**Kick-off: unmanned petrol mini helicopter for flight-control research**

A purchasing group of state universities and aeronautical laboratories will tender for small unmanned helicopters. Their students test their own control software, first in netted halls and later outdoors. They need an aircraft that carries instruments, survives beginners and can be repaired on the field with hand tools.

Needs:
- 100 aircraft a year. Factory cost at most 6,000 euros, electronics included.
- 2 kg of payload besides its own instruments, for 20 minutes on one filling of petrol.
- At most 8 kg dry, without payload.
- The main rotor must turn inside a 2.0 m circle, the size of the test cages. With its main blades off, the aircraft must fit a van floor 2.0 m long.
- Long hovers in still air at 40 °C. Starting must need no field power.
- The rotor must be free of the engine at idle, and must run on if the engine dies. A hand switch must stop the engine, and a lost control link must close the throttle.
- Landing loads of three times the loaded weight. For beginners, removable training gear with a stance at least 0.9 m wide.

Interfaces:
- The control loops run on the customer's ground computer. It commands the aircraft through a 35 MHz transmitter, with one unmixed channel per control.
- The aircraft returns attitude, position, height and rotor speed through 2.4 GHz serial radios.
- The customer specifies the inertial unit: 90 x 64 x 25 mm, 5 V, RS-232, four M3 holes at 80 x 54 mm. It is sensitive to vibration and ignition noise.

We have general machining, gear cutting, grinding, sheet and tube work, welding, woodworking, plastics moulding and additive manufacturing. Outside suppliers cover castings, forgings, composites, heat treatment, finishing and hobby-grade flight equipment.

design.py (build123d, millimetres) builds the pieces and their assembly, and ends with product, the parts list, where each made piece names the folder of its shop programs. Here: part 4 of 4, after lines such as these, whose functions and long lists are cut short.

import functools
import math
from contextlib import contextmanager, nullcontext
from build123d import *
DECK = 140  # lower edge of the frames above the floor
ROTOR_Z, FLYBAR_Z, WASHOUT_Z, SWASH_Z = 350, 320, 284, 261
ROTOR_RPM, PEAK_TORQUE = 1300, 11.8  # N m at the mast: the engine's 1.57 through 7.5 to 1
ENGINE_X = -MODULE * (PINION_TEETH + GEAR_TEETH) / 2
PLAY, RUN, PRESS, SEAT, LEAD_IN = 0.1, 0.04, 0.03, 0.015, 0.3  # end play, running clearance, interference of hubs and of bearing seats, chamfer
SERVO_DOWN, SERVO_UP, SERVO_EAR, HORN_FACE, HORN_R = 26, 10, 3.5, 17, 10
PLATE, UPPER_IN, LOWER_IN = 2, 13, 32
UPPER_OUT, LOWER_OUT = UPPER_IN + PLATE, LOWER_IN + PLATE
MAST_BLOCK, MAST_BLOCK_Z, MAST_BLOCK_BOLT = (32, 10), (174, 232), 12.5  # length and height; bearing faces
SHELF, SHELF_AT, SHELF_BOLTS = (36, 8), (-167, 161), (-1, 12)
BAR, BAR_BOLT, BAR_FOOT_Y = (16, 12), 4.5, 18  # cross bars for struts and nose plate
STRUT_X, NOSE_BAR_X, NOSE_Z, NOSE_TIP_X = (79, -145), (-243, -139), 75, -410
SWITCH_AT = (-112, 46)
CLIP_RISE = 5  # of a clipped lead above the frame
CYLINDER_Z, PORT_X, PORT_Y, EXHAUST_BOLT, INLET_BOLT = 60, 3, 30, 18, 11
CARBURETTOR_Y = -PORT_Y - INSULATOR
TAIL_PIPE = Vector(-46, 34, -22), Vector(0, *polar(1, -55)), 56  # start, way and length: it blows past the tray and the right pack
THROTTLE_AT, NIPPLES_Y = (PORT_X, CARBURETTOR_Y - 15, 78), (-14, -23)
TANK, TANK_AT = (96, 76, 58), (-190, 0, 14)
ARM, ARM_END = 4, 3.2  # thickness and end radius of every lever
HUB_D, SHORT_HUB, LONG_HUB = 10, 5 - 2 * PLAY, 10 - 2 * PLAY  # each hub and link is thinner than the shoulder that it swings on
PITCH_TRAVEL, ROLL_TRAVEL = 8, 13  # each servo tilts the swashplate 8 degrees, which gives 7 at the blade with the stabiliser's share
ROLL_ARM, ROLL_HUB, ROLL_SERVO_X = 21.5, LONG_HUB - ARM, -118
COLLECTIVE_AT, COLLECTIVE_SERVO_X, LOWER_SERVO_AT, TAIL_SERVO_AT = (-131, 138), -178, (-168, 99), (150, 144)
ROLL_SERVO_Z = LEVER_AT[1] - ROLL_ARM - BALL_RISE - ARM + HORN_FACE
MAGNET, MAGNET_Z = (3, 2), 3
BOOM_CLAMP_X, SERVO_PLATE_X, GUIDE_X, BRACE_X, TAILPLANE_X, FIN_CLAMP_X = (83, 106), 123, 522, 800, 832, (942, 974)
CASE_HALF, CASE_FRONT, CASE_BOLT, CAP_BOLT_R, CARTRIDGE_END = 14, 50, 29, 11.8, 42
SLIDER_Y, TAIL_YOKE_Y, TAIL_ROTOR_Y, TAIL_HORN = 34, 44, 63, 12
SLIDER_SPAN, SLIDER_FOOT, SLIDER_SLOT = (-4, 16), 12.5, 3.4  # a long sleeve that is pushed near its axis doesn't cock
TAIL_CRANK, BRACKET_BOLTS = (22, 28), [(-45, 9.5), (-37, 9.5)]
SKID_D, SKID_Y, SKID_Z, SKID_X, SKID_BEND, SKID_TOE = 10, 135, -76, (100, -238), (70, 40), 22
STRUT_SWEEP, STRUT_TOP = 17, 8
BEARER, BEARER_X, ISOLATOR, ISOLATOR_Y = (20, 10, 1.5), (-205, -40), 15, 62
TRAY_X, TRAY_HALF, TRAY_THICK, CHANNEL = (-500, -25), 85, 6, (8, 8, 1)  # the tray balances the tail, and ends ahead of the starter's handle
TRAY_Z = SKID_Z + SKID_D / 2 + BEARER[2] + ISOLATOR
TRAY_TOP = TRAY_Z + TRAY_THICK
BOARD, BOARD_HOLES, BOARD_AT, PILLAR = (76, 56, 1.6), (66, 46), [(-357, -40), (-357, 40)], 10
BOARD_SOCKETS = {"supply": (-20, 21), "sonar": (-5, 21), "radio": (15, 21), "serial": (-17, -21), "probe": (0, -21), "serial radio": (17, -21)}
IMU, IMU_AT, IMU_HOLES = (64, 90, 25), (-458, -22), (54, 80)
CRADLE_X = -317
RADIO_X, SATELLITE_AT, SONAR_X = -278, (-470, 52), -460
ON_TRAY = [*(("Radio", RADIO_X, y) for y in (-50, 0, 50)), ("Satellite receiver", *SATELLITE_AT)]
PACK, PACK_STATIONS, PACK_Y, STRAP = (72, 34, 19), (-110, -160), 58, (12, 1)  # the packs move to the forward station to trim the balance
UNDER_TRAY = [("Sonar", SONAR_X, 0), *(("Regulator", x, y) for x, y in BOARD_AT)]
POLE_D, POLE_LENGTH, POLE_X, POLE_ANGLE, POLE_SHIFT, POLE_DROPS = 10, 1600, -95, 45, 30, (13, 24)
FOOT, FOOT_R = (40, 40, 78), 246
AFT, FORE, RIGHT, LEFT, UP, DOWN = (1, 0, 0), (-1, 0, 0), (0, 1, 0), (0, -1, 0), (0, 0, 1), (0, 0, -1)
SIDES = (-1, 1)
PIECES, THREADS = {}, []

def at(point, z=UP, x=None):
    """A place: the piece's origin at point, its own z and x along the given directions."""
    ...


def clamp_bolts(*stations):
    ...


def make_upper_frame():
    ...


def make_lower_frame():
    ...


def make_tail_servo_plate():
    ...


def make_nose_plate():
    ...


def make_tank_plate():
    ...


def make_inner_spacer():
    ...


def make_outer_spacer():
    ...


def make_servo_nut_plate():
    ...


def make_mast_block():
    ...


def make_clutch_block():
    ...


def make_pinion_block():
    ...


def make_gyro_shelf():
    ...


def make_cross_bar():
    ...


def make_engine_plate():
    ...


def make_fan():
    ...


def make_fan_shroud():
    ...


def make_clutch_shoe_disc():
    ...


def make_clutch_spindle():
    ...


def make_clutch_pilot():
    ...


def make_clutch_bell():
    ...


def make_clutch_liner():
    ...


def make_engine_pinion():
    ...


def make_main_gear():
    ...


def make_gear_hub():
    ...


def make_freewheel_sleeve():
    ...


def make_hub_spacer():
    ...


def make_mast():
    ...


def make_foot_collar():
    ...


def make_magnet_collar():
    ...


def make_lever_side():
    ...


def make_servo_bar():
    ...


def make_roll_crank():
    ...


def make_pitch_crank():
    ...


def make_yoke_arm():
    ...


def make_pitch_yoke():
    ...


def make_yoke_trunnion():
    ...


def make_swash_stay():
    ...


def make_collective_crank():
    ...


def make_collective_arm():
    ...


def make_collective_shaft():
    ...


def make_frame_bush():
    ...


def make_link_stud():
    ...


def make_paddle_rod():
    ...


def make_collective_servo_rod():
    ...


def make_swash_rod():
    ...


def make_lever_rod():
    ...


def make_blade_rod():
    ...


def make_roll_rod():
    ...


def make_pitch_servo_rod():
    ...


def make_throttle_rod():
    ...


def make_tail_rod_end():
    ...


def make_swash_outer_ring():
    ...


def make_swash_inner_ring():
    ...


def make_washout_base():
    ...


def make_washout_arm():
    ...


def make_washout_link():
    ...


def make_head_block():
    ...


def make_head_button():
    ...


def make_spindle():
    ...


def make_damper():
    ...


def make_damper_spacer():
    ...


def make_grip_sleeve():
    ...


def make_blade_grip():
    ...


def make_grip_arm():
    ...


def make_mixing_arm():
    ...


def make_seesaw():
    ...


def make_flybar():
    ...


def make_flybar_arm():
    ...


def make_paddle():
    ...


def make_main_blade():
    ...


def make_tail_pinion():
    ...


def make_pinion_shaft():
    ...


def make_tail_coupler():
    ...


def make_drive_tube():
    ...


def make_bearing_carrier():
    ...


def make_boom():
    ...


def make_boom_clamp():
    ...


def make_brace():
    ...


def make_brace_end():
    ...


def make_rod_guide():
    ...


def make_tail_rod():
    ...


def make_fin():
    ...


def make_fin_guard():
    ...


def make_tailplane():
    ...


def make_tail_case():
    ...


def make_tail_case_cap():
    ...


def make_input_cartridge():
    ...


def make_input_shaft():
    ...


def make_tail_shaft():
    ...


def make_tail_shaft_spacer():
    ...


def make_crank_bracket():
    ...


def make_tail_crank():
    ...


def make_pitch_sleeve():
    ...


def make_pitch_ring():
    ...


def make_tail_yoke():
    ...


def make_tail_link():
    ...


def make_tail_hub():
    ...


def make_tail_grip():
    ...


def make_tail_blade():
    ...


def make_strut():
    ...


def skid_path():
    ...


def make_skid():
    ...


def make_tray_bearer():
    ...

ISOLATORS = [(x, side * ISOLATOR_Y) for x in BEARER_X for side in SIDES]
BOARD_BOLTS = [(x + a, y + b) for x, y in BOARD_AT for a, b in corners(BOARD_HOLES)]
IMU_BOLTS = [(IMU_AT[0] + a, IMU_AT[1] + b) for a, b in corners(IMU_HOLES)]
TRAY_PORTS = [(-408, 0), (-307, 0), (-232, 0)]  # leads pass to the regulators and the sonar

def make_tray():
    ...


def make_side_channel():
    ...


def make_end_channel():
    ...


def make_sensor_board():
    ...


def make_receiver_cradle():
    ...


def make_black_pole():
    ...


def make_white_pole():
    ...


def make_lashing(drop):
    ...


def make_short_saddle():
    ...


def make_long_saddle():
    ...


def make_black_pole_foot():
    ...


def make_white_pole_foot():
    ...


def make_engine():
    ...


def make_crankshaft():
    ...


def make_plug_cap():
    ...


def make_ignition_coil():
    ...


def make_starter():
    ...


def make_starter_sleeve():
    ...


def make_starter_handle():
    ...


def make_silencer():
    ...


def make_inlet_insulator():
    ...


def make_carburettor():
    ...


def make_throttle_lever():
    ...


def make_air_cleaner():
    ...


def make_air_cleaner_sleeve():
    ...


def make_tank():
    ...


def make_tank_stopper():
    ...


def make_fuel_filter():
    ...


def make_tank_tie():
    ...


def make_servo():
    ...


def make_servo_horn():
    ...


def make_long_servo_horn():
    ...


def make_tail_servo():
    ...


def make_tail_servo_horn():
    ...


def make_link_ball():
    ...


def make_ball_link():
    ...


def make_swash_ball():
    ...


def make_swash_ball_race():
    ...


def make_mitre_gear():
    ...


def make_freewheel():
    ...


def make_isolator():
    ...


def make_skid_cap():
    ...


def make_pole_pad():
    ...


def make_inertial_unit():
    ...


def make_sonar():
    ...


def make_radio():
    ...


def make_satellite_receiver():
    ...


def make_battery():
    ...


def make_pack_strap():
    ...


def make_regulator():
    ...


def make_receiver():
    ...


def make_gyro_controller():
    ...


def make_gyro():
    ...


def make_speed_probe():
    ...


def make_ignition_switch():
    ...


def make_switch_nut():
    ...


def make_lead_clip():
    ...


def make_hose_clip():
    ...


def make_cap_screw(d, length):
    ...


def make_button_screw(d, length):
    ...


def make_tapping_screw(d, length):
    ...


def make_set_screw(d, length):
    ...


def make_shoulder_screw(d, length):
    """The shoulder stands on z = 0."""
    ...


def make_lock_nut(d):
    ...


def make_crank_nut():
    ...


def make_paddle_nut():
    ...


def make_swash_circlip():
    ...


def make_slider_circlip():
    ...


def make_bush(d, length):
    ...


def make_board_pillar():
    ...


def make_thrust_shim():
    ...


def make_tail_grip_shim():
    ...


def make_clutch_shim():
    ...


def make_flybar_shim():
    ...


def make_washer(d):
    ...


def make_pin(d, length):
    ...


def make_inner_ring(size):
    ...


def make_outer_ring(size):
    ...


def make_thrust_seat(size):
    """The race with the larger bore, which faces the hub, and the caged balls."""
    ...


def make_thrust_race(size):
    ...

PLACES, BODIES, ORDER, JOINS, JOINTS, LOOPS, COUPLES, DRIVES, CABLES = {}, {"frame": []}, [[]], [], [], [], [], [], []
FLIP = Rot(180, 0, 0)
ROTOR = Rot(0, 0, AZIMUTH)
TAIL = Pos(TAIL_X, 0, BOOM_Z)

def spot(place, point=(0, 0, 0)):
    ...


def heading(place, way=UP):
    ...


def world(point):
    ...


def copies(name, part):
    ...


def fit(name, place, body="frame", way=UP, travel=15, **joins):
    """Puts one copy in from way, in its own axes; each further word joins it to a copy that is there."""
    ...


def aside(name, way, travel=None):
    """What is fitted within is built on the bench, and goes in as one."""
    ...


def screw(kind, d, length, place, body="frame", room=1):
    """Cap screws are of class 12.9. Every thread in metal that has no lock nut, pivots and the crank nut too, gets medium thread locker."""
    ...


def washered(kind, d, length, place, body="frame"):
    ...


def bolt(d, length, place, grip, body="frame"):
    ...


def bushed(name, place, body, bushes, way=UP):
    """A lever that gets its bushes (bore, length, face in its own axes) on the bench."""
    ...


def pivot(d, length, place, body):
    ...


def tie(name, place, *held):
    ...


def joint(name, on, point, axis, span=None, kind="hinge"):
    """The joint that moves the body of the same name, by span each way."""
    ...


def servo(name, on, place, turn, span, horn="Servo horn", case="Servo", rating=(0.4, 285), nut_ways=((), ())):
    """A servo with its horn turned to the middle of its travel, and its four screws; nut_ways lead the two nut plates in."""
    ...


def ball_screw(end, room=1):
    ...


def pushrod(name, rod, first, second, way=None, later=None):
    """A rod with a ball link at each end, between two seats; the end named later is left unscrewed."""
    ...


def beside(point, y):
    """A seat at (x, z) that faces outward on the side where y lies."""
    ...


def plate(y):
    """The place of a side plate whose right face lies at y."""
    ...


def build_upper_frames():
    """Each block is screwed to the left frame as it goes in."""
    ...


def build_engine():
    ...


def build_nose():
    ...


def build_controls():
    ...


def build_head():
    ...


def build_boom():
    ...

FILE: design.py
def build_tail_control():
    x, z = TAIL_SERVO_AT
    with aside("tail servo", LEFT, 35):
        fit("Tail servo plate", plate(-UPPER_OUT))
        servo("tail pitch", "frame", at((x, -UPPER_OUT, z), RIGHT), 90, 40, "Tail servo horn", "Tail servo", (0.33, 1000))
    for point in clamp_bolts(SERVO_PLATE_X):
        fit("Inner spacer", at((point[0], -UPPER_IN, point[1]), RIGHT), way=AFT)
        screw("Button", 3, 10, beside(point, -UPPER_OUT - PLATE))
        screw("Button", 3, 8, beside(point, UPPER_OUT))
    under = TAIL * Pos(0, 0, -CASE_HALF - ARM)
    fit("Crank bracket", under, way=DOWN)
    for point in BRACKET_BOLTS:
        screw("Button", 3, 8, under * at(point, DOWN))
    crank_end = "tail crank", under * at((-TAIL_CRANK[0], SLIDER_Y - TAIL_CRANK[1], -SHORT_HUB - PLAY), DOWN)
    pushrod("tail rod", "Tail rod", ("tail pitch", at((x, HORN_FACE - UPPER_OUT, z - HORN_R), RIGHT)), crank_end, later=crank_end)
    bushed("Tail crank", under * Pos(-TAIL_CRANK[0], SLIDER_Y, -SHORT_HUB - PLAY), "tail crank", [(4, 4, FLIP)], AFT)
    pivot(4, 5, under * at((-TAIL_CRANK[0], SLIDER_Y, 0), DOWN), "frame")
    foot = TAIL * at((0, SLIDER_Y, -SLIDER_FOOT), DOWN)
    pivot(3, 4, foot, "pitch ring")
    ball_screw(crank_end)
    joint("tail crank", "frame", spot(under, (-TAIL_CRANK[0], SLIDER_Y, -2)), UP)
    LOOPS.append({"between": ["tail crank", "pitch ring"], "type": "slot", "at": world(spot(foot, (0, 0, 2))), "axis": UP, "along": AFT})

def build_landing_gear():
    crossing = SKID_Y / math.tan(math.radians(POLE_ANGLE))
    poles = [("Black", "Short", 1, POLE_DROPS[0]), ("White", "Long", -1, POLE_DROPS[1])]
    with aside("landing gear", DOWN, 40):
        lines, path = [Pos(0, side * SKID_Y, SKID_Z) for side in SIDES], skid_path()
        skids = [fit("Skid", line) for line in lines]
        for x in STRUT_X[::-1]:
            fit("Strut", Pos(x, 0, 0), way=AFT, travel=SKID_X[0] - x + 30)
        for side, line, skid in zip(SIDES, lines, skids):
            fit("Skid cap", line * at(path @ 1, path % 1), press=skid)
            fit("Skid cap", line * at(path @ 0, AFT), press=skid)
            for x in STRUT_X:
                screw("Tapping", 2.9, 13, line * at((x - STRUT_SWEEP, -side * 12, 0), (0, -side, 0)))
    for x in STRUT_X:
        for side in SIDES:
            washered("Cap", 3, 14, at((x, side * BAR_FOOT_Y, -STRUT_TOP), DOWN))
    build_tray()
    for colour, length, hand, drop in poles:
        line = Pos(POLE_X, 0, SKID_Z - drop) * Rot(0, 0, hand * POLE_ANGLE)
        seats = [Pos(POLE_X + side * hand * crossing, side * SKID_Y, SKID_Z) for side in SIDES]
        saddles = [fit(f"{length} saddle", seat, way=DOWN) for seat in seats]
        with aside(f"{colour.lower()} training pole", DOWN, 30):
            pole = fit(f"{colour} pole", line * at((POLE_SHIFT - POLE_LENGTH / 2, 0, 0), AFT))
            for side, half in zip(SIDES, (line * Rot(0, 0, 180), line)):
                fit(f"{colour} pole foot", half * Pos(FOOT_R, 0, drop - DECK - SKID_Z), way=AFT, travel=POLE_LENGTH / 2, glue=pole)
                fit("Pole pad", half * at((POLE_LENGTH / 2 + side * POLE_SHIFT, 0, 0), AFT), travel=30, press=pole)
        PIECES[f"{length} lashing"] = {"bought": "cable tie 4.8 x 200", "material": "pa6", "finish": "black plastic", "flexible": True}
        for seat, skid, pad in zip(seats, skids, saddles):
            tie(f"{length} lashing", seat * Rot(0, 0, hand * POLE_ANGLE / 2), skid, pad, pole)


def build_tray():
    bearer_z = SKID_Z + SKID_D / 2
    for x in BEARER_X:
        with aside(f"bearer at {x}", UP, 8):
            fit("Tray bearer", Pos(x, 0, bearer_z))
            for side in SIDES:
                fit("Isolator", Pos(x, side * ISOLATOR_Y, TRAY_Z - ISOLATOR))
                washered("Button", 4, 6, at((x, side * ISOLATOR_Y, bearer_z), DOWN))
        for side in SIDES:
            bolt(3, 16, Pos(x, side * SKID_Y, bearer_z + BEARER[2]), SKID_D + BEARER[2])
    with aside("avionics tray", [(0, 0, 2), (-480, 0, 0)]):
        tray = fit("Tray", Pos(0, 0, TRAY_Z))
        middle, wall = TRAY_Z + TRAY_THICK / 2, CHANNEL[2]
        for side, x in zip(SIDES, TRAY_X):
            fit("Side channel", at((sum(TRAY_X) / 2, side * (TRAY_HALF + wall), middle), (side, 0, 0), UP), way=LEFT, glue=tray)
            fit("End channel", at((x + side * wall, 0, middle), (0, -side, 0), UP), way=LEFT, glue=tray)
        fit("Inertial unit", Pos(*IMU_AT, TRAY_TOP))
        for x, y in IMU_BOLTS:
            bolt(3, 16, Pos(x, y, TRAY_TOP + 3), TRAY_THICK + 3)
        for x, y in BOARD_BOLTS:
            fit("Board pillar", Pos(x, y, TRAY_TOP))
            screw("Button", 3, 10, at((x, y, TRAY_Z), DOWN))
        for x, y in BOARD_AT:
            fit("Sensor board", Pos(x, y, TRAY_TOP + PILLAR))
        for x, y in BOARD_BOLTS:
            screw("Button", 3, 6, Pos(x, y, TRAY_TOP + PILLAR + BOARD[2]))
        for name, x, y in ON_TRAY:
            fit(name, Pos(x, y, TRAY_TOP), glue=tray)
        for side in SIDES:
            place = Pos(PACK_STATIONS[0], side * PACK_Y, TRAY_TOP)
            tie("Pack strap", place, fit("Battery", place), tray)
    for name, x, y in UNDER_TRAY:
        fit(name, Pos(x, y, TRAY_Z) * FLIP, glue=tray)
    for x, y in ISOLATORS:
        washered("Button", 4, 10, Pos(x, y, TRAY_TOP))


def build():
    build_upper_frames()
    build_engine()
    build_nose()
    build_controls()
    build_head()
    build_boom()
    build_tail_control()
    build_landing_gear()
    CABLES.extend(control_leads() + tray_leads() + engine_lines())


# ======== Leads and hoses

def run(d, finish, start, leaves, *points, arrives, on="frame", clipped=()):
    """A lead from start, on the body named, through points; clips hold it to a lower frame or the tray's edge at the points whose numbers are given."""
    path = [Vector(point) for point in (start, *points)]
    ways = [leaves, *(((b - a).normalized() * (c - b).length + (c - b).normalized() * (b - a).length) for a, b, c in zip(path, path[1:], path[2:])), arrives]
    for k in clipped:
        point, way, side = path[k], ways[k], math.copysign(1, path[k].Y)
        outward = side if abs(point.Y) > LOWER_OUT else -side
        ways[k] = way.X, 0, way.Z
        fit("Hose clip" if d > 3 else "Lead clip", at(point - (0, outward * CLIP_RISE, 0), (0, outward, 0), ways[k]), travel=3,
            glue=("Side channel" if abs(point.Y) > TRAY_HALF else "Lower frame") + ("-2" if side > 0 else "-1"))
    return {"d": d, "finish": finish,
            "through": [["frame" if k else on, world(point), list(Vector(way).normalized())] for k, (point, way) in enumerate(zip(path, ways))]}


def socket(board, name):
    return Vector(*BOARD_AT[board], TRAY_TOP + PILLAR + BOARD[2] + 1) + BOARD_SOCKETS[name]


def control_leads():
    def receiver(y):
        return CRADLE_X + 39.5, y, NOSE_Z + 38

    def controller(y):
        return CRADLE_X - 16, y, NOSE_Z + 38

    def lead(*way, **more):
        return run(3, "black rubber", *way, arrives=DOWN, **more)

    (x, z), lane = LOWER_SERVO_AT, -LOWER_OUT - CLIP_RISE
    return [
        lead((ROLL_SERVO_X - 10, 0, ROLL_SERVO_Z + 23), FORE, (-150, 0, 219), (-190, 0, 203), (-225, 0, 168), (-264, 0, 140), receiver(0), on="collective lever"),
        lead((COLLECTIVE_SERVO_X - 10, -8, COLLECTIVE_AT[1]), FORE, (-215, -8, 138), (-262, -12, 134), receiver(-12)),
        *(lead((x + 10, side * 11, z), AFT, (x + 21, side * 7, z + 11), (x + 10, side * 3, z + 23), (x - 6, side * 3, z + 19), (-196, side * 3, z + 12), (-235, side * 5, 122),
               (-266, side * 6, 128), receiver(side * 6)) for side in SIDES),
        lead((TAIL_SERVO_AT[0] + 10, -38, TAIL_SERVO_AT[1]), AFT, (174, -38, 130), (160, lane, 116), (110, lane, 132), (57, lane, 137), (-100, lane, 130),
             (-165, lane, 116), (-215, lane, 122), (-260, -28, 136), (-318, -12, 132), controller(-8), clipped=(4, 6)),
        lead((SHELF_AT[0] - 17, 6, 178), FORE, (-215, 7, 172), (-270, 8, 148), (-320, 8, 134), controller(8)),
        run(3, "red rubber", controller(0), UP, (-322, -2, 128), (-305, -8, 133), (-288, -15, 128), receiver(-18), arrives=DOWN),
        run(1, "black rubber", (CRADLE_X + 17, -28, 107), LEFT, (-314, -45, 105), (-368, -44, 84), (-386, -42, 45), arrives=DOWN),  # aerial
    ]


def tray_leads():
    top, under, lane = TRAY_TOP, TRAY_Z - 3.5, -LOWER_OUT - CLIP_RISE
    sonar_port, supply_port, battery_port = (x for x, _ in TRAY_PORTS)
    regulator = BOARD_AT[0][0] + 22

    def to_radio(finish, start, y):
        return run(2, finish, start, UP, start + (12, 0, 13), (RADIO_X - 37, (start.Y + y) / 2, top + 14), (RADIO_X - 19, y, top + 2.5), arrives=AFT)

    def from_regulator(y, gap, *points):
        return run(3, "red rubber", (regulator, y, under), AFT, (regulator + 19, y, under - 8), (supply_port, (y + gap) / 2, under - 17),
                   (supply_port, gap, under), (supply_port, gap, top + 3), *points, arrives=DOWN)

    return [
        *(run(3, "red rubber", (PACK_STATIONS[0] - PACK[0] / 2, side * 50, top + 10), FORE, (-180, side * 36, top + 12), (battery_port + 20, side * 8, top + 12),
              (battery_port + 1, side * 3.5, top - 4), (battery_port - 15, side * 6, under - 2), (-295, side * 48, under), (regulator, side * 51, under),
              arrives=FORE) for side in SIDES),
        from_regulator(-36, -4.5, (-305, -20, -5), (-296, -46, 55), (-283, -53, 113), (-280, -37, 128), (CRADLE_X + 39.5, -22, NOSE_Z + 38)),
        from_regulator(36, 0, (-322, 0, top + 32), (-365, -12, top + 34), socket(0, "supply")),
        from_regulator(42, 4.5, (-324, 20, top + 34), (-367, 54, top + 34), socket(1, "supply")),
        run(2, "yellow rubber", (SONAR_X + 10, 0, under + 1), AFT, (-433, 0, under - 4), (-416, 0, under - 7), (sonar_port, 0, under + 3), (-405, -2, top + 22),
            (-385, -9, top + 40), (-367, -17, top + 30), socket(0, "sonar"), arrives=DOWN),
        run(3, "black rubber", (IMU_AT[0] + IMU[0] / 2 + 6, IMU_AT[1] - 14, top + 14), AFT, (-402, -42, top + 25), (-383, -54, top + 33), socket(0, "serial"), arrives=DOWN),
        run(2, "black rubber", (18.5, 0, MAST_BLOCK_Z[1] + 2.5), AFT, (33, -15, 235), (46, -22, 224), (66, -32, 185), (72, -45, 140),
            (62, lane, 98), (62, lane, 36), (36, lane, 12), (-40, lane, 12), (-115, lane, 12), (-165, -48, 7), (-240, -64, -4), (-338, -63, top + 32),
            socket(0, "probe"), arrives=DOWN, clipped=(5, 7, 9)),
        run(2, "black rubber", (SATELLITE_AT[0] + 20, SATELLITE_AT[1], top + 6), AFT, (-420, 42, top + 14), (-384, 23, top + 30), socket(1, "serial"), arrives=DOWN),
        to_radio("white rubber", socket(0, "serial radio"), -54),
        to_radio("blue rubber", socket(0, "radio"), -11),
        to_radio("white rubber", socket(1, "serial radio"), 46),
    ]


def engine_lines():
    hose, mouth, level, nipple = "#c9c23a rubber", TANK_AT[0] - TANK[0] / 2 - 16, TANK_AT[2] + TANK[2] / 2, (PORT_X - 21, CYLINDER_Z - 14.5)
    (x, z), lane, edge = SWITCH_AT, LOWER_OUT + CLIP_RISE, TRAY_HALF + CHANNEL[2] + CLIP_RISE
    feed, back = (CARBURETTOR_Y + y for y in NIPPLES_Y)
    return [
        run(5, "black rubber", (ENGINE_X + 63, 0, 14), AFT, (45, 0, 14), (70, 0, 21), (78.5, 0, CYLINDER_Z - 20), arrives=UP),  # high tension
        run(1.5, "red rubber", (x + 2.4, LOWER_IN - 14, z), LEFT, (-102, 10, 40), (-76, 21, 36), (-51, 25, 36), (-28, 25, 31), (-12, 24, 19), (-4, 14, 16), arrives=LEFT),
        run(1.5, "black rubber", (x - 2.4, LOWER_IN - 14, z), LEFT, (-112, 5, 37), (-100, 0, 24), (ENGINE_X - 30, 0, 20), arrives=AFT),  # earth
        run(5, hose, (mouth, 0, level - 6), FORE, (-272, -12, 35), (-272, -35, 33), (-250, -46, 32), (-160, -44, 32), (-110, -lane, 32), (-60, -50, 42),
            (nipple[0], feed, nipple[1]), arrives=AFT, clipped=(5,)),  # feed
        run(5, hose, (mouth, -5.2, level + 3), FORE, (-273, -17, 46), (-273, -42, 47), (-250, -53, 47), (-155, -50, 52), (-115, -46, 92), (-85, -46, 126),
            (-55, -48, 105), (-47, -59, 66), (nipple[0], back, nipple[1]), arrives=AFT),  # return; pulled off the carburettor, it fills the tank
        run(5, hose, (mouth, 5.2, level + 3), FORE, (-272, 16, 49), (-271, 37, 56), (-248, 46, 62), (-135, 46, 74), (-102, 44, 58), (-96, lane, 18),
            (-104, 58, -8), (-122, edge - 4, -27), (-126, edge, TRAY_Z + TRAY_THICK / 2), (-126, edge + 2, TRAY_Z - 15),
            arrives=DOWN, clipped=(6, 9)),  # vent: it drips outside and below the tray, ahead of the exhaust
        run(5, hose, (mouth + 20, 5.2, level + 3), AFT, (mouth + 36, 5.2, level + 9), (mouth + 43, 5.2, TANK_AT[2] + TANK[2] - 3.5), arrives=UP),  # the vent's riser
        run(5, hose, (mouth + 20, 0, level - 6), AFT, (TANK_AT[0] + 2, 0, TANK_AT[2] + 9.5), arrives=AFT),  # pick-up
    ]


def show():
    axes = "main rotor", "throttle servo", "collective", "pitch", "roll", "tail pitch"
    flight = [(90, -15, 0, 0, 0, 0), (240, 25, 18, 0, 0, 12), (400, 35, 21, PITCH_TRAVEL, 0, 0), (570, 5, 9, 0, ROLL_TRAVEL, 35), (720, -25, -10, 0, 0, -30)]
    steady = {"teeter": 0, **{f"{each['name']}.turn": 0 for each in JOINTS if each["type"] == "ball" and each["name"] != "swashplate"}}
    return [{"move": {**steady, **dict(zip(axes, pose))}, "seconds": 1.1, "steady": True} for pose in flight]


if __name__ == "__main__":
    build()
    assembly = Compound(children=[
        *copies("Upper frame", make_upper_frame()),  # Upper frame
        *copies("Lower frame", make_lower_frame()),  # Lower frame
        *copies("Tail servo plate", make_tail_servo_plate()),  # Tail servo plate
        *copies("Nose plate", make_nose_plate()),  # Nose plate
        *copies("Tank plate", make_tank_plate()),  # Tank plate
        *copies("Inner spacer", make_inner_spacer()),  # Inner spacer
        *copies("Outer spacer", make_outer_spacer()),  # Outer spacer
        *copies("Servo nut plate", make_servo_nut_plate()),  # Servo nut plate
        *copies("Mast block", make_mast_block()),  # Mast block
        *copies("Clutch block", make_clutch_block()),  # Clutch block
        *copies("Pinion block", make_pinion_block()),  # Pinion block
        *copies("Gyro shelf", make_gyro_shelf()),  # Gyro shelf
        *copies("Cross bar", make_cross_bar()),  # Cross bar
        *copies("Engine plate", make_engine_plate()),  # Engine plate
        *copies("Fan", make_fan()),  # Fan
        *copies("Fan shroud", make_fan_shroud()),  # Fan shroud
        *copies("Clutch shoe disc", make_clutch_shoe_disc()),  # Clutch shoe disc
        *copies("Clutch spindle", make_clutch_spindle()),  # Clutch spindle
        *copies("Clutch pilot", make_clutch_pilot()),  # Clutch pilot
        *copies("Clutch bell", make_clutch_bell()),  # Clutch bell
        *copies("Clutch liner", make_clutch_liner()),  # Clutch liner
        *copies("Engine pinion", make_engine_pinion()),  # Engine pinion
        *copies("Main gear", make_main_gear()),  # Main gear
        *copies("Gear hub", make_gear_hub()),  # Gear hub
        *copies("Freewheel sleeve", make_freewheel_sleeve()),  # Freewheel sleeve
        *copies("Hub spacer", make_hub_spacer()),  # Hub spacer
        *copies("Mast", make_mast()),  # Mast
        *copies("Foot collar", make_foot_collar()),  # Foot collar
        *copies("Magnet collar", make_magnet_collar()),  # Magnet collar
        *copies("Lever side", make_lever_side()),  # Lever side
        *copies("Servo bar", make_servo_bar()),  # Servo bar
        *copies("Roll crank", make_roll_crank()),  # Roll crank
        *copies("Pitch crank", make_pitch_crank()),  # Pitch crank
        *copies("Yoke arm", make_yoke_arm()),  # Yoke arm
        *copies("Pitch yoke", make_pitch_yoke()),  # Pitch yoke
        *copies("Yoke trunnion", make_yoke_trunnion()),  # Yoke trunnion
        *copies("Swash stay", make_swash_stay()),  # Swash stay
        *copies("Collective crank", make_collective_crank()),  # Collective crank
        *copies("Collective arm", make_collective_arm()),  # Collective arm
        *copies("Collective shaft", make_collective_shaft()),  # Collective shaft
        *copies("Frame bush", make_frame_bush()),  # Frame bush
        *copies("Link stud", make_link_stud()),  # Link stud
        *copies("Paddle rod", make_paddle_rod()),  # Paddle rod
        *copies("Collective servo rod", make_collective_servo_rod()),  # Collective servo rod
        *copies("Swash rod", make_swash_rod()),  # Swash rod
        *copies("Lever rod", make_lever_rod()),  # Lever rod
        *copies("Blade rod", make_blade_rod()),  # Blade rod
        *copies("Roll rod", make_roll_rod()),  # Roll rod
        *copies("Pitch servo rod", make_pitch_servo_rod()),  # Pitch servo rod
        *copies("Throttle rod", make_throttle_rod()),  # Throttle rod
        *copies("Tail rod end", make_tail_rod_end()),  # Tail rod end
        *copies("Swash outer ring", make_swash_outer_ring()),  # Swash outer ring
        *copies("Swash inner ring", make_swash_inner_ring()),  # Swash inner ring
        *copies("Washout base", make_washout_base()),  # Washout base
        *copies("Washout arm", make_washout_arm()),  # Washout arm
        *copies("Washout link", make_washout_link()),  # Washout link
        *copies("Head block", make_head_block()),  # Head block
        *copies("Head button", make_head_button()),  # Head button
        *copies("Spindle", make_spindle()),  # Spindle
        *copies("Damper", make_damper()),  # Damper
        *copies("Damper spacer", make_damper_spacer()),  # Damper spacer
        *copies("Grip sleeve", make_grip_sleeve()),  # Grip sleeve
        *copies("Blade grip", make_blade_grip()),  # Blade grip
        *copies("Grip arm", make_grip_arm()),  # Grip arm
        *copies("Mixing arm", make_mixing_arm()),  # Mixing arm
        *copies("Seesaw", make_seesaw()),  # Seesaw
        *copies("Flybar", make_flybar()),  # Flybar
        *copies("Flybar arm", make_flybar_arm()),  # Flybar arm
        *copies("Paddle", make_paddle()),  # Paddle
        *copies("Main blade", make_main_blade()),  # Main blade
        *copies("Tail pinion", make_tail_pinion()),  # Tail pinion
        *copies("Pinion shaft", make_pinion_shaft()),  # Pinion shaft
        *copies("Tail coupler", make_tail_coupler()),  # Tail coupler
        *copies("Drive tube", make_drive_tube()),  # Drive tube
        *copies("Bearing carrier", make_bearing_carrier()),  # Bearing carrier
        *copies("Boom", make_boom()),  # Boom
        *copies("Boom clamp", make_boom_clamp()),  # Boom clamp
        *copies("Brace", make_brace()),  # Brace
        *copies("Brace end", make_brace_end()),  # Brace end
        *copies("Rod guide", make_rod_guide()),  # Rod guide
        *copies("Tail rod", make_tail_rod()),  # Tail rod
        *copies("Fin", make_fin()),  # Fin
        *copies("Fin guard", make_fin_guard()),  # Fin guard
        *copies("Tailplane", make_tailplane()),  # Tailplane
        *copies("Tail case", make_tail_case()),  # Tail case
        *copies("Tail case cap", make_tail_case_cap()),  # Tail case cap
        *copies("Input cartridge", make_input_cartridge()),  # Input cartridge
        *copies("Input shaft", make_input_shaft()),  # Input shaft
        *copies("Tail shaft", make_tail_shaft()),  # Tail shaft
        *copies("Tail shaft spacer", make_tail_shaft_spacer()),  # Tail shaft spacer
        *copies("Crank bracket", make_crank_bracket()),  # Crank bracket
        *copies("Tail crank", make_tail_crank()),  # Tail crank
        *copies("Pitch sleeve", make_pitch_sleeve()),  # Pitch sleeve
        *copies("Pitch ring", make_pitch_ring()),  # Pitch ring
        *copies("Tail yoke", make_tail_yoke()),  # Tail yoke
        *copies("Tail link", make_tail_link()),  # Tail link
        *copies("Tail hub", make_tail_hub()),  # Tail hub
        *copies("Tail grip", make_tail_grip()),  # Tail grip
        *copies("Tail blade", make_tail_blade()),  # Tail blade
        *copies("Strut", make_strut()),  # Strut
        *copies("Skid", make_skid()),  # Skid
        *copies("Tray bearer", make_tray_bearer()),  # Tray bearer
        *copies("Tray", make_tray()),  # Tray
        *copies("Side channel", make_side_channel()),  # Side channel
        *copies("End channel", make_end_channel()),  # End channel
        *copies("Sensor board", make_sensor_board()),  # Sensor board
        *copies("Receiver cradle", make_receiver_cradle()),  # Receiver cradle
        *copies("Black pole", make_black_pole()),  # Black pole
        *copies("White pole", make_white_pole()),  # White pole
        *copies("Short saddle", make_short_saddle()),  # Short saddle
        *copies("Long saddle", make_long_saddle()),  # Long saddle
        *copies("Short lashing", make_lashing(POLE_DROPS[0])),  # Short lashing
        *copies("Long lashing", make_lashing(POLE_DROPS[1])),  # Long lashing
        *copies("Black pole foot", make_black_pole_foot()),  # Black pole foot
        *copies("White pole foot", make_white_pole_foot()),  # White pole foot
        *copies("Engine", make_engine()),  # Engine
        *copies("Crankshaft", make_crankshaft()),  # Crankshaft
        *copies("Plug cap", make_plug_cap()),  # Plug cap
        *copies("Ignition coil", make_ignition_coil()),  # Ignition coil
        *copies("Starter", make_starter()),  # Starter
        *copies("Starter sleeve", make_starter_sleeve()),  # Starter sleeve
        *copies("Starter handle", make_starter_handle()),  # Starter handle
        *copies("Silencer", make_silencer()),  # Silencer
        *copies("Inlet insulator", make_inlet_insulator()),  # Inlet insulator
        *copies("Carburettor", make_carburettor()),  # Carburettor
        *copies("Throttle lever", make_throttle_lever()),  # Throttle lever
        *copies("Air cleaner", make_air_cleaner()),  # Air cleaner
        *copies("Air cleaner sleeve", make_air_cleaner_sleeve()),  # Air cleaner sleeve
        *copies("Tank", make_tank()),  # Tank
        *copies("Tank stopper", make_tank_stopper()),  # Tank stopper
        *copies("Fuel filter", make_fuel_filter()),  # Fuel filter
        *copies("Tank tie", make_tank_tie()),  # Tank tie
        *copies("Servo", make_servo()),  # Servo
        *copies("Servo horn", make_servo_horn()),  # Servo horn
        *copies("Long servo horn", make_long_servo_horn()),  # Long servo horn
        *copies("Tail servo", make_tail_servo()),  # Tail servo
        *copies("Tail servo horn", make_tail_servo_horn()),  # Tail servo horn
        *copies("Link ball", make_link_ball()),  # Link ball
        *copies("Ball link", make_ball_link()),  # Ball link
        *copies("Swash ball", make_swash_ball()),  # Swash ball
        *copies("Swash ball race", make_swash_ball_race()),  # Swash ball race
        *copies("Mitre gear", make_mitre_gear()),  # Mitre gear
        *copies("Freewheel", make_freewheel()),  # Freewheel
        *copies("Isolator", make_isolator()),  # Isolator
        *copies("Skid cap", make_skid_cap()),  # Skid cap
        *copies("Pole pad", make_pole_pad()),  # Pole pad
        *copies("Inertial unit", make_inertial_unit()),  # Inertial unit
        *copies("Sonar", make_sonar()),  # Sonar
        *copies("Radio", make_radio()),  # Radio
        *copies("Satellite receiver", make_satellite_receiver()),  # Satellite receiver
        *copies("Battery", make_battery()),  # Battery
        *copies("Pack strap", make_pack_strap()),  # Pack strap
        *copies("Regulator", make_regulator()),  # Regulator
        *copies("Receiver", make_receiver()),  # Receiver
        *copies("Gyro controller", make_gyro_controller()),  # Gyro controller
        *copies("Gyro", make_gyro()),  # Gyro
        *copies("Speed probe", make_speed_probe()),  # Speed probe
        *copies("Ignition switch", make_ignition_switch()),  # Ignition switch
        *copies("Switch nut", make_switch_nut()),  # Switch nut
        *copies("Lead clip", make_lead_clip()),  # Lead clip
        *copies("Hose clip", make_hose_clip()),  # Hose clip
        *copies("Crank nut", make_crank_nut()),  # Crank nut
        *copies("Paddle nut", make_paddle_nut()),  # Paddle nut
        *copies("Swash circlip", make_swash_circlip()),  # Swash circlip
        *copies("Slider circlip", make_slider_circlip()),  # Slider circlip
        *copies("Board pillar", make_board_pillar()),  # Board pillar
        *copies("Thrust shim", make_thrust_shim()),  # Thrust shim
        *copies("Tail grip shim", make_tail_grip_shim()),  # Tail grip shim
        *copies("Clutch shim", make_clutch_shim()),  # Clutch shim
        *copies("Flybar shim", make_flybar_shim()),  # Flybar shim
        *copies("Bearing 6800 inner", make_inner_ring("6800")),  # Bearing 6800 inner
        *copies("Bearing 6800 outer", make_outer_ring("6800")),  # Bearing 6800 outer
        *copies("Bearing 6804 inner", make_inner_ring("6804")),  # Bearing 6804 inner
        *copies("Bearing 6804 outer", make_outer_ring("6804")),  # Bearing 6804 outer
        *copies("Bearing 684 inner", make_inner_ring("684")),  # Bearing 684 inner
        *copies("Bearing 684 outer", make_outer_ring("684")),  # Bearing 684 outer
        *copies("Bearing 685 inner", make_inner_ring("685")),  # Bearing 685 inner
        *copies("Bearing 685 outer", make_outer_ring("685")),  # Bearing 685 outer
        *copies("Bearing 686 inner", make_inner_ring("686")),  # Bearing 686 inner
        *copies("Bearing 686 outer", make_outer_ring("686")),  # Bearing 686 outer
        *copies("Bearing 688 inner", make_inner_ring("688")),  # Bearing 688 inner
        *copies("Bearing 688 outer", make_outer_ring("688")),  # Bearing 688 outer
        *copies("Blade bolt 3x20", make_cap_screw(3, 20)),  # Blade bolt 3x20
        *copies("Blade bolt 5x30", make_cap_screw(5, 30)),  # Blade bolt 5x30
        *copies("Bush 3x3", make_bush(3, 3)),  # Bush 3x3
        *copies("Bush 4x4", make_bush(4, 4)),  # Bush 4x4
        *copies("Bush 4x6", make_bush(4, 6)),  # Bush 4x6
        *copies("Bush 5x5", make_bush(5, 5)),  # Bush 5x5
        *copies("Button screw 3x10", make_button_screw(3, 10)),  # Button screw 3x10
        *copies("Button screw 3x30", make_button_screw(3, 30)),  # Button screw 3x30
        *copies("Button screw 3x6", make_button_screw(3, 6)),  # Button screw 3x6
        *copies("Button screw 3x8", make_button_screw(3, 8)),  # Button screw 3x8
        *copies("Button screw 4x10", make_button_screw(4, 10)),  # Button screw 4x10
        *copies("Button screw 4x12", make_button_screw(4, 12)),  # Button screw 4x12
        *copies("Button screw 4x6", make_button_screw(4, 6)),  # Button screw 4x6
        *copies("Cap screw 2x10", make_cap_screw(2, 10)),  # Cap screw 2x10
        *copies("Cap screw 2x6", make_cap_screw(2, 6)),  # Cap screw 2x6
        *copies("Cap screw 3x10", make_cap_screw(3, 10)),  # Cap screw 3x10
        *copies("Cap screw 3x12", make_cap_screw(3, 12)),  # Cap screw 3x12
        *copies("Cap screw 3x14", make_cap_screw(3, 14)),  # Cap screw 3x14
        *copies("Cap screw 3x16", make_cap_screw(3, 16)),  # Cap screw 3x16
        *copies("Cap screw 3x25", make_cap_screw(3, 25)),  # Cap screw 3x25
        *copies("Cap screw 3x30", make_cap_screw(3, 30)),  # Cap screw 3x30
        *copies("Cap screw 3x35", make_cap_screw(3, 35)),  # Cap screw 3x35
        *copies("Cap screw 3x40", make_cap_screw(3, 40)),  # Cap screw 3x40
        *copies("Cap screw 3x6", make_cap_screw(3, 6)),  # Cap screw 3x6
        *copies("Cap screw 4x20", make_cap_screw(4, 20)),  # Cap screw 4x20
        *copies("Cap screw 4x55", make_cap_screw(4, 55)),  # Cap screw 4x55
        *copies("Cap screw 5x10", make_cap_screw(5, 10)),  # Cap screw 5x10
        *copies("Cap screw 5x55", make_cap_screw(5, 55)),  # Cap screw 5x55
        *copies("Lock nut 3", make_lock_nut(3)),  # Lock nut 3
        *copies("Lock nut 5", make_lock_nut(5)),  # Lock nut 5
        *copies("Magnet", make_pin(*MAGNET)),  # Magnet
        *copies("Main thrust race", make_thrust_race("Main")),  # Main thrust race
        *copies("Main thrust seat", make_thrust_seat("Main")),  # Main thrust seat
        *copies("Pin 2x10", make_pin(2, 10)),  # Pin 2x10
        *copies("Pin 2x24", make_pin(2, 24)),  # Pin 2x24
        *copies("Pin 2x8", make_pin(2, 8)),  # Pin 2x8
        *copies("Set screw 3x4", make_set_screw(3, 4)),  # Set screw 3x4
        *copies("Shoulder screw 3x4", make_shoulder_screw(3, 4)),  # Shoulder screw 3x4
        *copies("Shoulder screw 4x10", make_shoulder_screw(4, 10)),  # Shoulder screw 4x10
        *copies("Shoulder screw 4x12", make_shoulder_screw(4, 12)),  # Shoulder screw 4x12
        *copies("Shoulder screw 4x5", make_shoulder_screw(4, 5)),  # Shoulder screw 4x5
        *copies("Shoulder screw 4x8", make_shoulder_screw(4, 8)),  # Shoulder screw 4x8
        *copies("Tail thrust race", make_thrust_race("Tail")),  # Tail thrust race
        *copies("Tail thrust seat", make_thrust_seat("Tail")),  # Tail thrust seat
        *copies("Tapping screw 2.9x13", make_tapping_screw(2.9, 13)),  # Tapping screw 2.9x13
        *copies("Washer 3", make_washer(3)),  # Washer 3
        *copies("Washer 4", make_washer(4)),  # Washer 4
        *copies("Washer 5", make_washer(5)),  # Washer 5
        *copies("Washer 6", make_washer(6)),  # Washer 6
    ])
    product = {
        "name": "Unmanned mini helicopter",
        "yearly": 100,
        "pieces": PIECES, "bodies": BODIES, "joins": JOINS, "joints": JOINTS, "loops": LOOPS, "couples": COUPLES, "drives": DRIVES,
        "tools": [{"on": "Tray-1", "at": world((BEARER_X[1], 0, TRAY_Z)), "payload_kg": 2}],
        "balances": True,
        # Servo rail, 5 V 8 A: left pack 11.1 V - regulator with switch and fuse - 3 mm twin lead - receiver.
        #   Roll, collective, pitch and throttle servos (1 A each): one receiver channel and one three-core lead each.
        #   Tail servo (1.5 A) and gyro: their own leads to the gyro controller, which hangs on the receiver's yaw channel.
        # Sensor rail, 5 V 1.5 A: right pack 11.1 V - second regulator - one twin lead to each board's supply socket.
        #   Left board: inertial unit (RS-232), sonar (I2C), speed probe (pulse input) and two radios, a lead each.
        #   Right board: satellite receiver (RS-232) and the third radio; its other sockets are spare.
        # Control: the radios send the readings to a ground computer, which runs the attitude, height and rotor speed loops and commands the servos through the receiver.
        # Ignition: the engine's own magneto. The stop switch earths its primary; the receiver's failsafe shuts the throttle.
        # Fuel: pick-up and feed hose to the carburettor's pump, the primer's return hose, and a vent from the top of the tank.
        "cables": CABLES,
        "order": ORDER[0],
        "show": show(),
        "spec": {"grams": 7100, "volts": 11.1,
                 "loads": [{"joint": "main rotor", "newton_metres": PEAK_TORQUE},
                           {"on": "Tail hub-1", "newtons": 14, "way": RIGHT, "at": world(spot(TAIL, (0, TAIL_ROTOR_Y, 0)))},
                           {"on": "Main blade-1", "newtons": 2200, "way": list(heading(ROTOR, AFT)), "at": world(spot(ROTOR, (490, 0, ROTOR_Z)))}],
                 "flows": [{"of": "air", "bar": 0, "in": world((PORT_X, CARBURETTOR_Y - 50, CYLINDER_Z - 30)),
                            "out": world(TAIL_PIPE[0] + TAIL_PIPE[1] * (TAIL_PIPE[2] - 5) + (PORT_X, PORT_Y, CYLINDER_Z)), "bore": 8}]},
    }
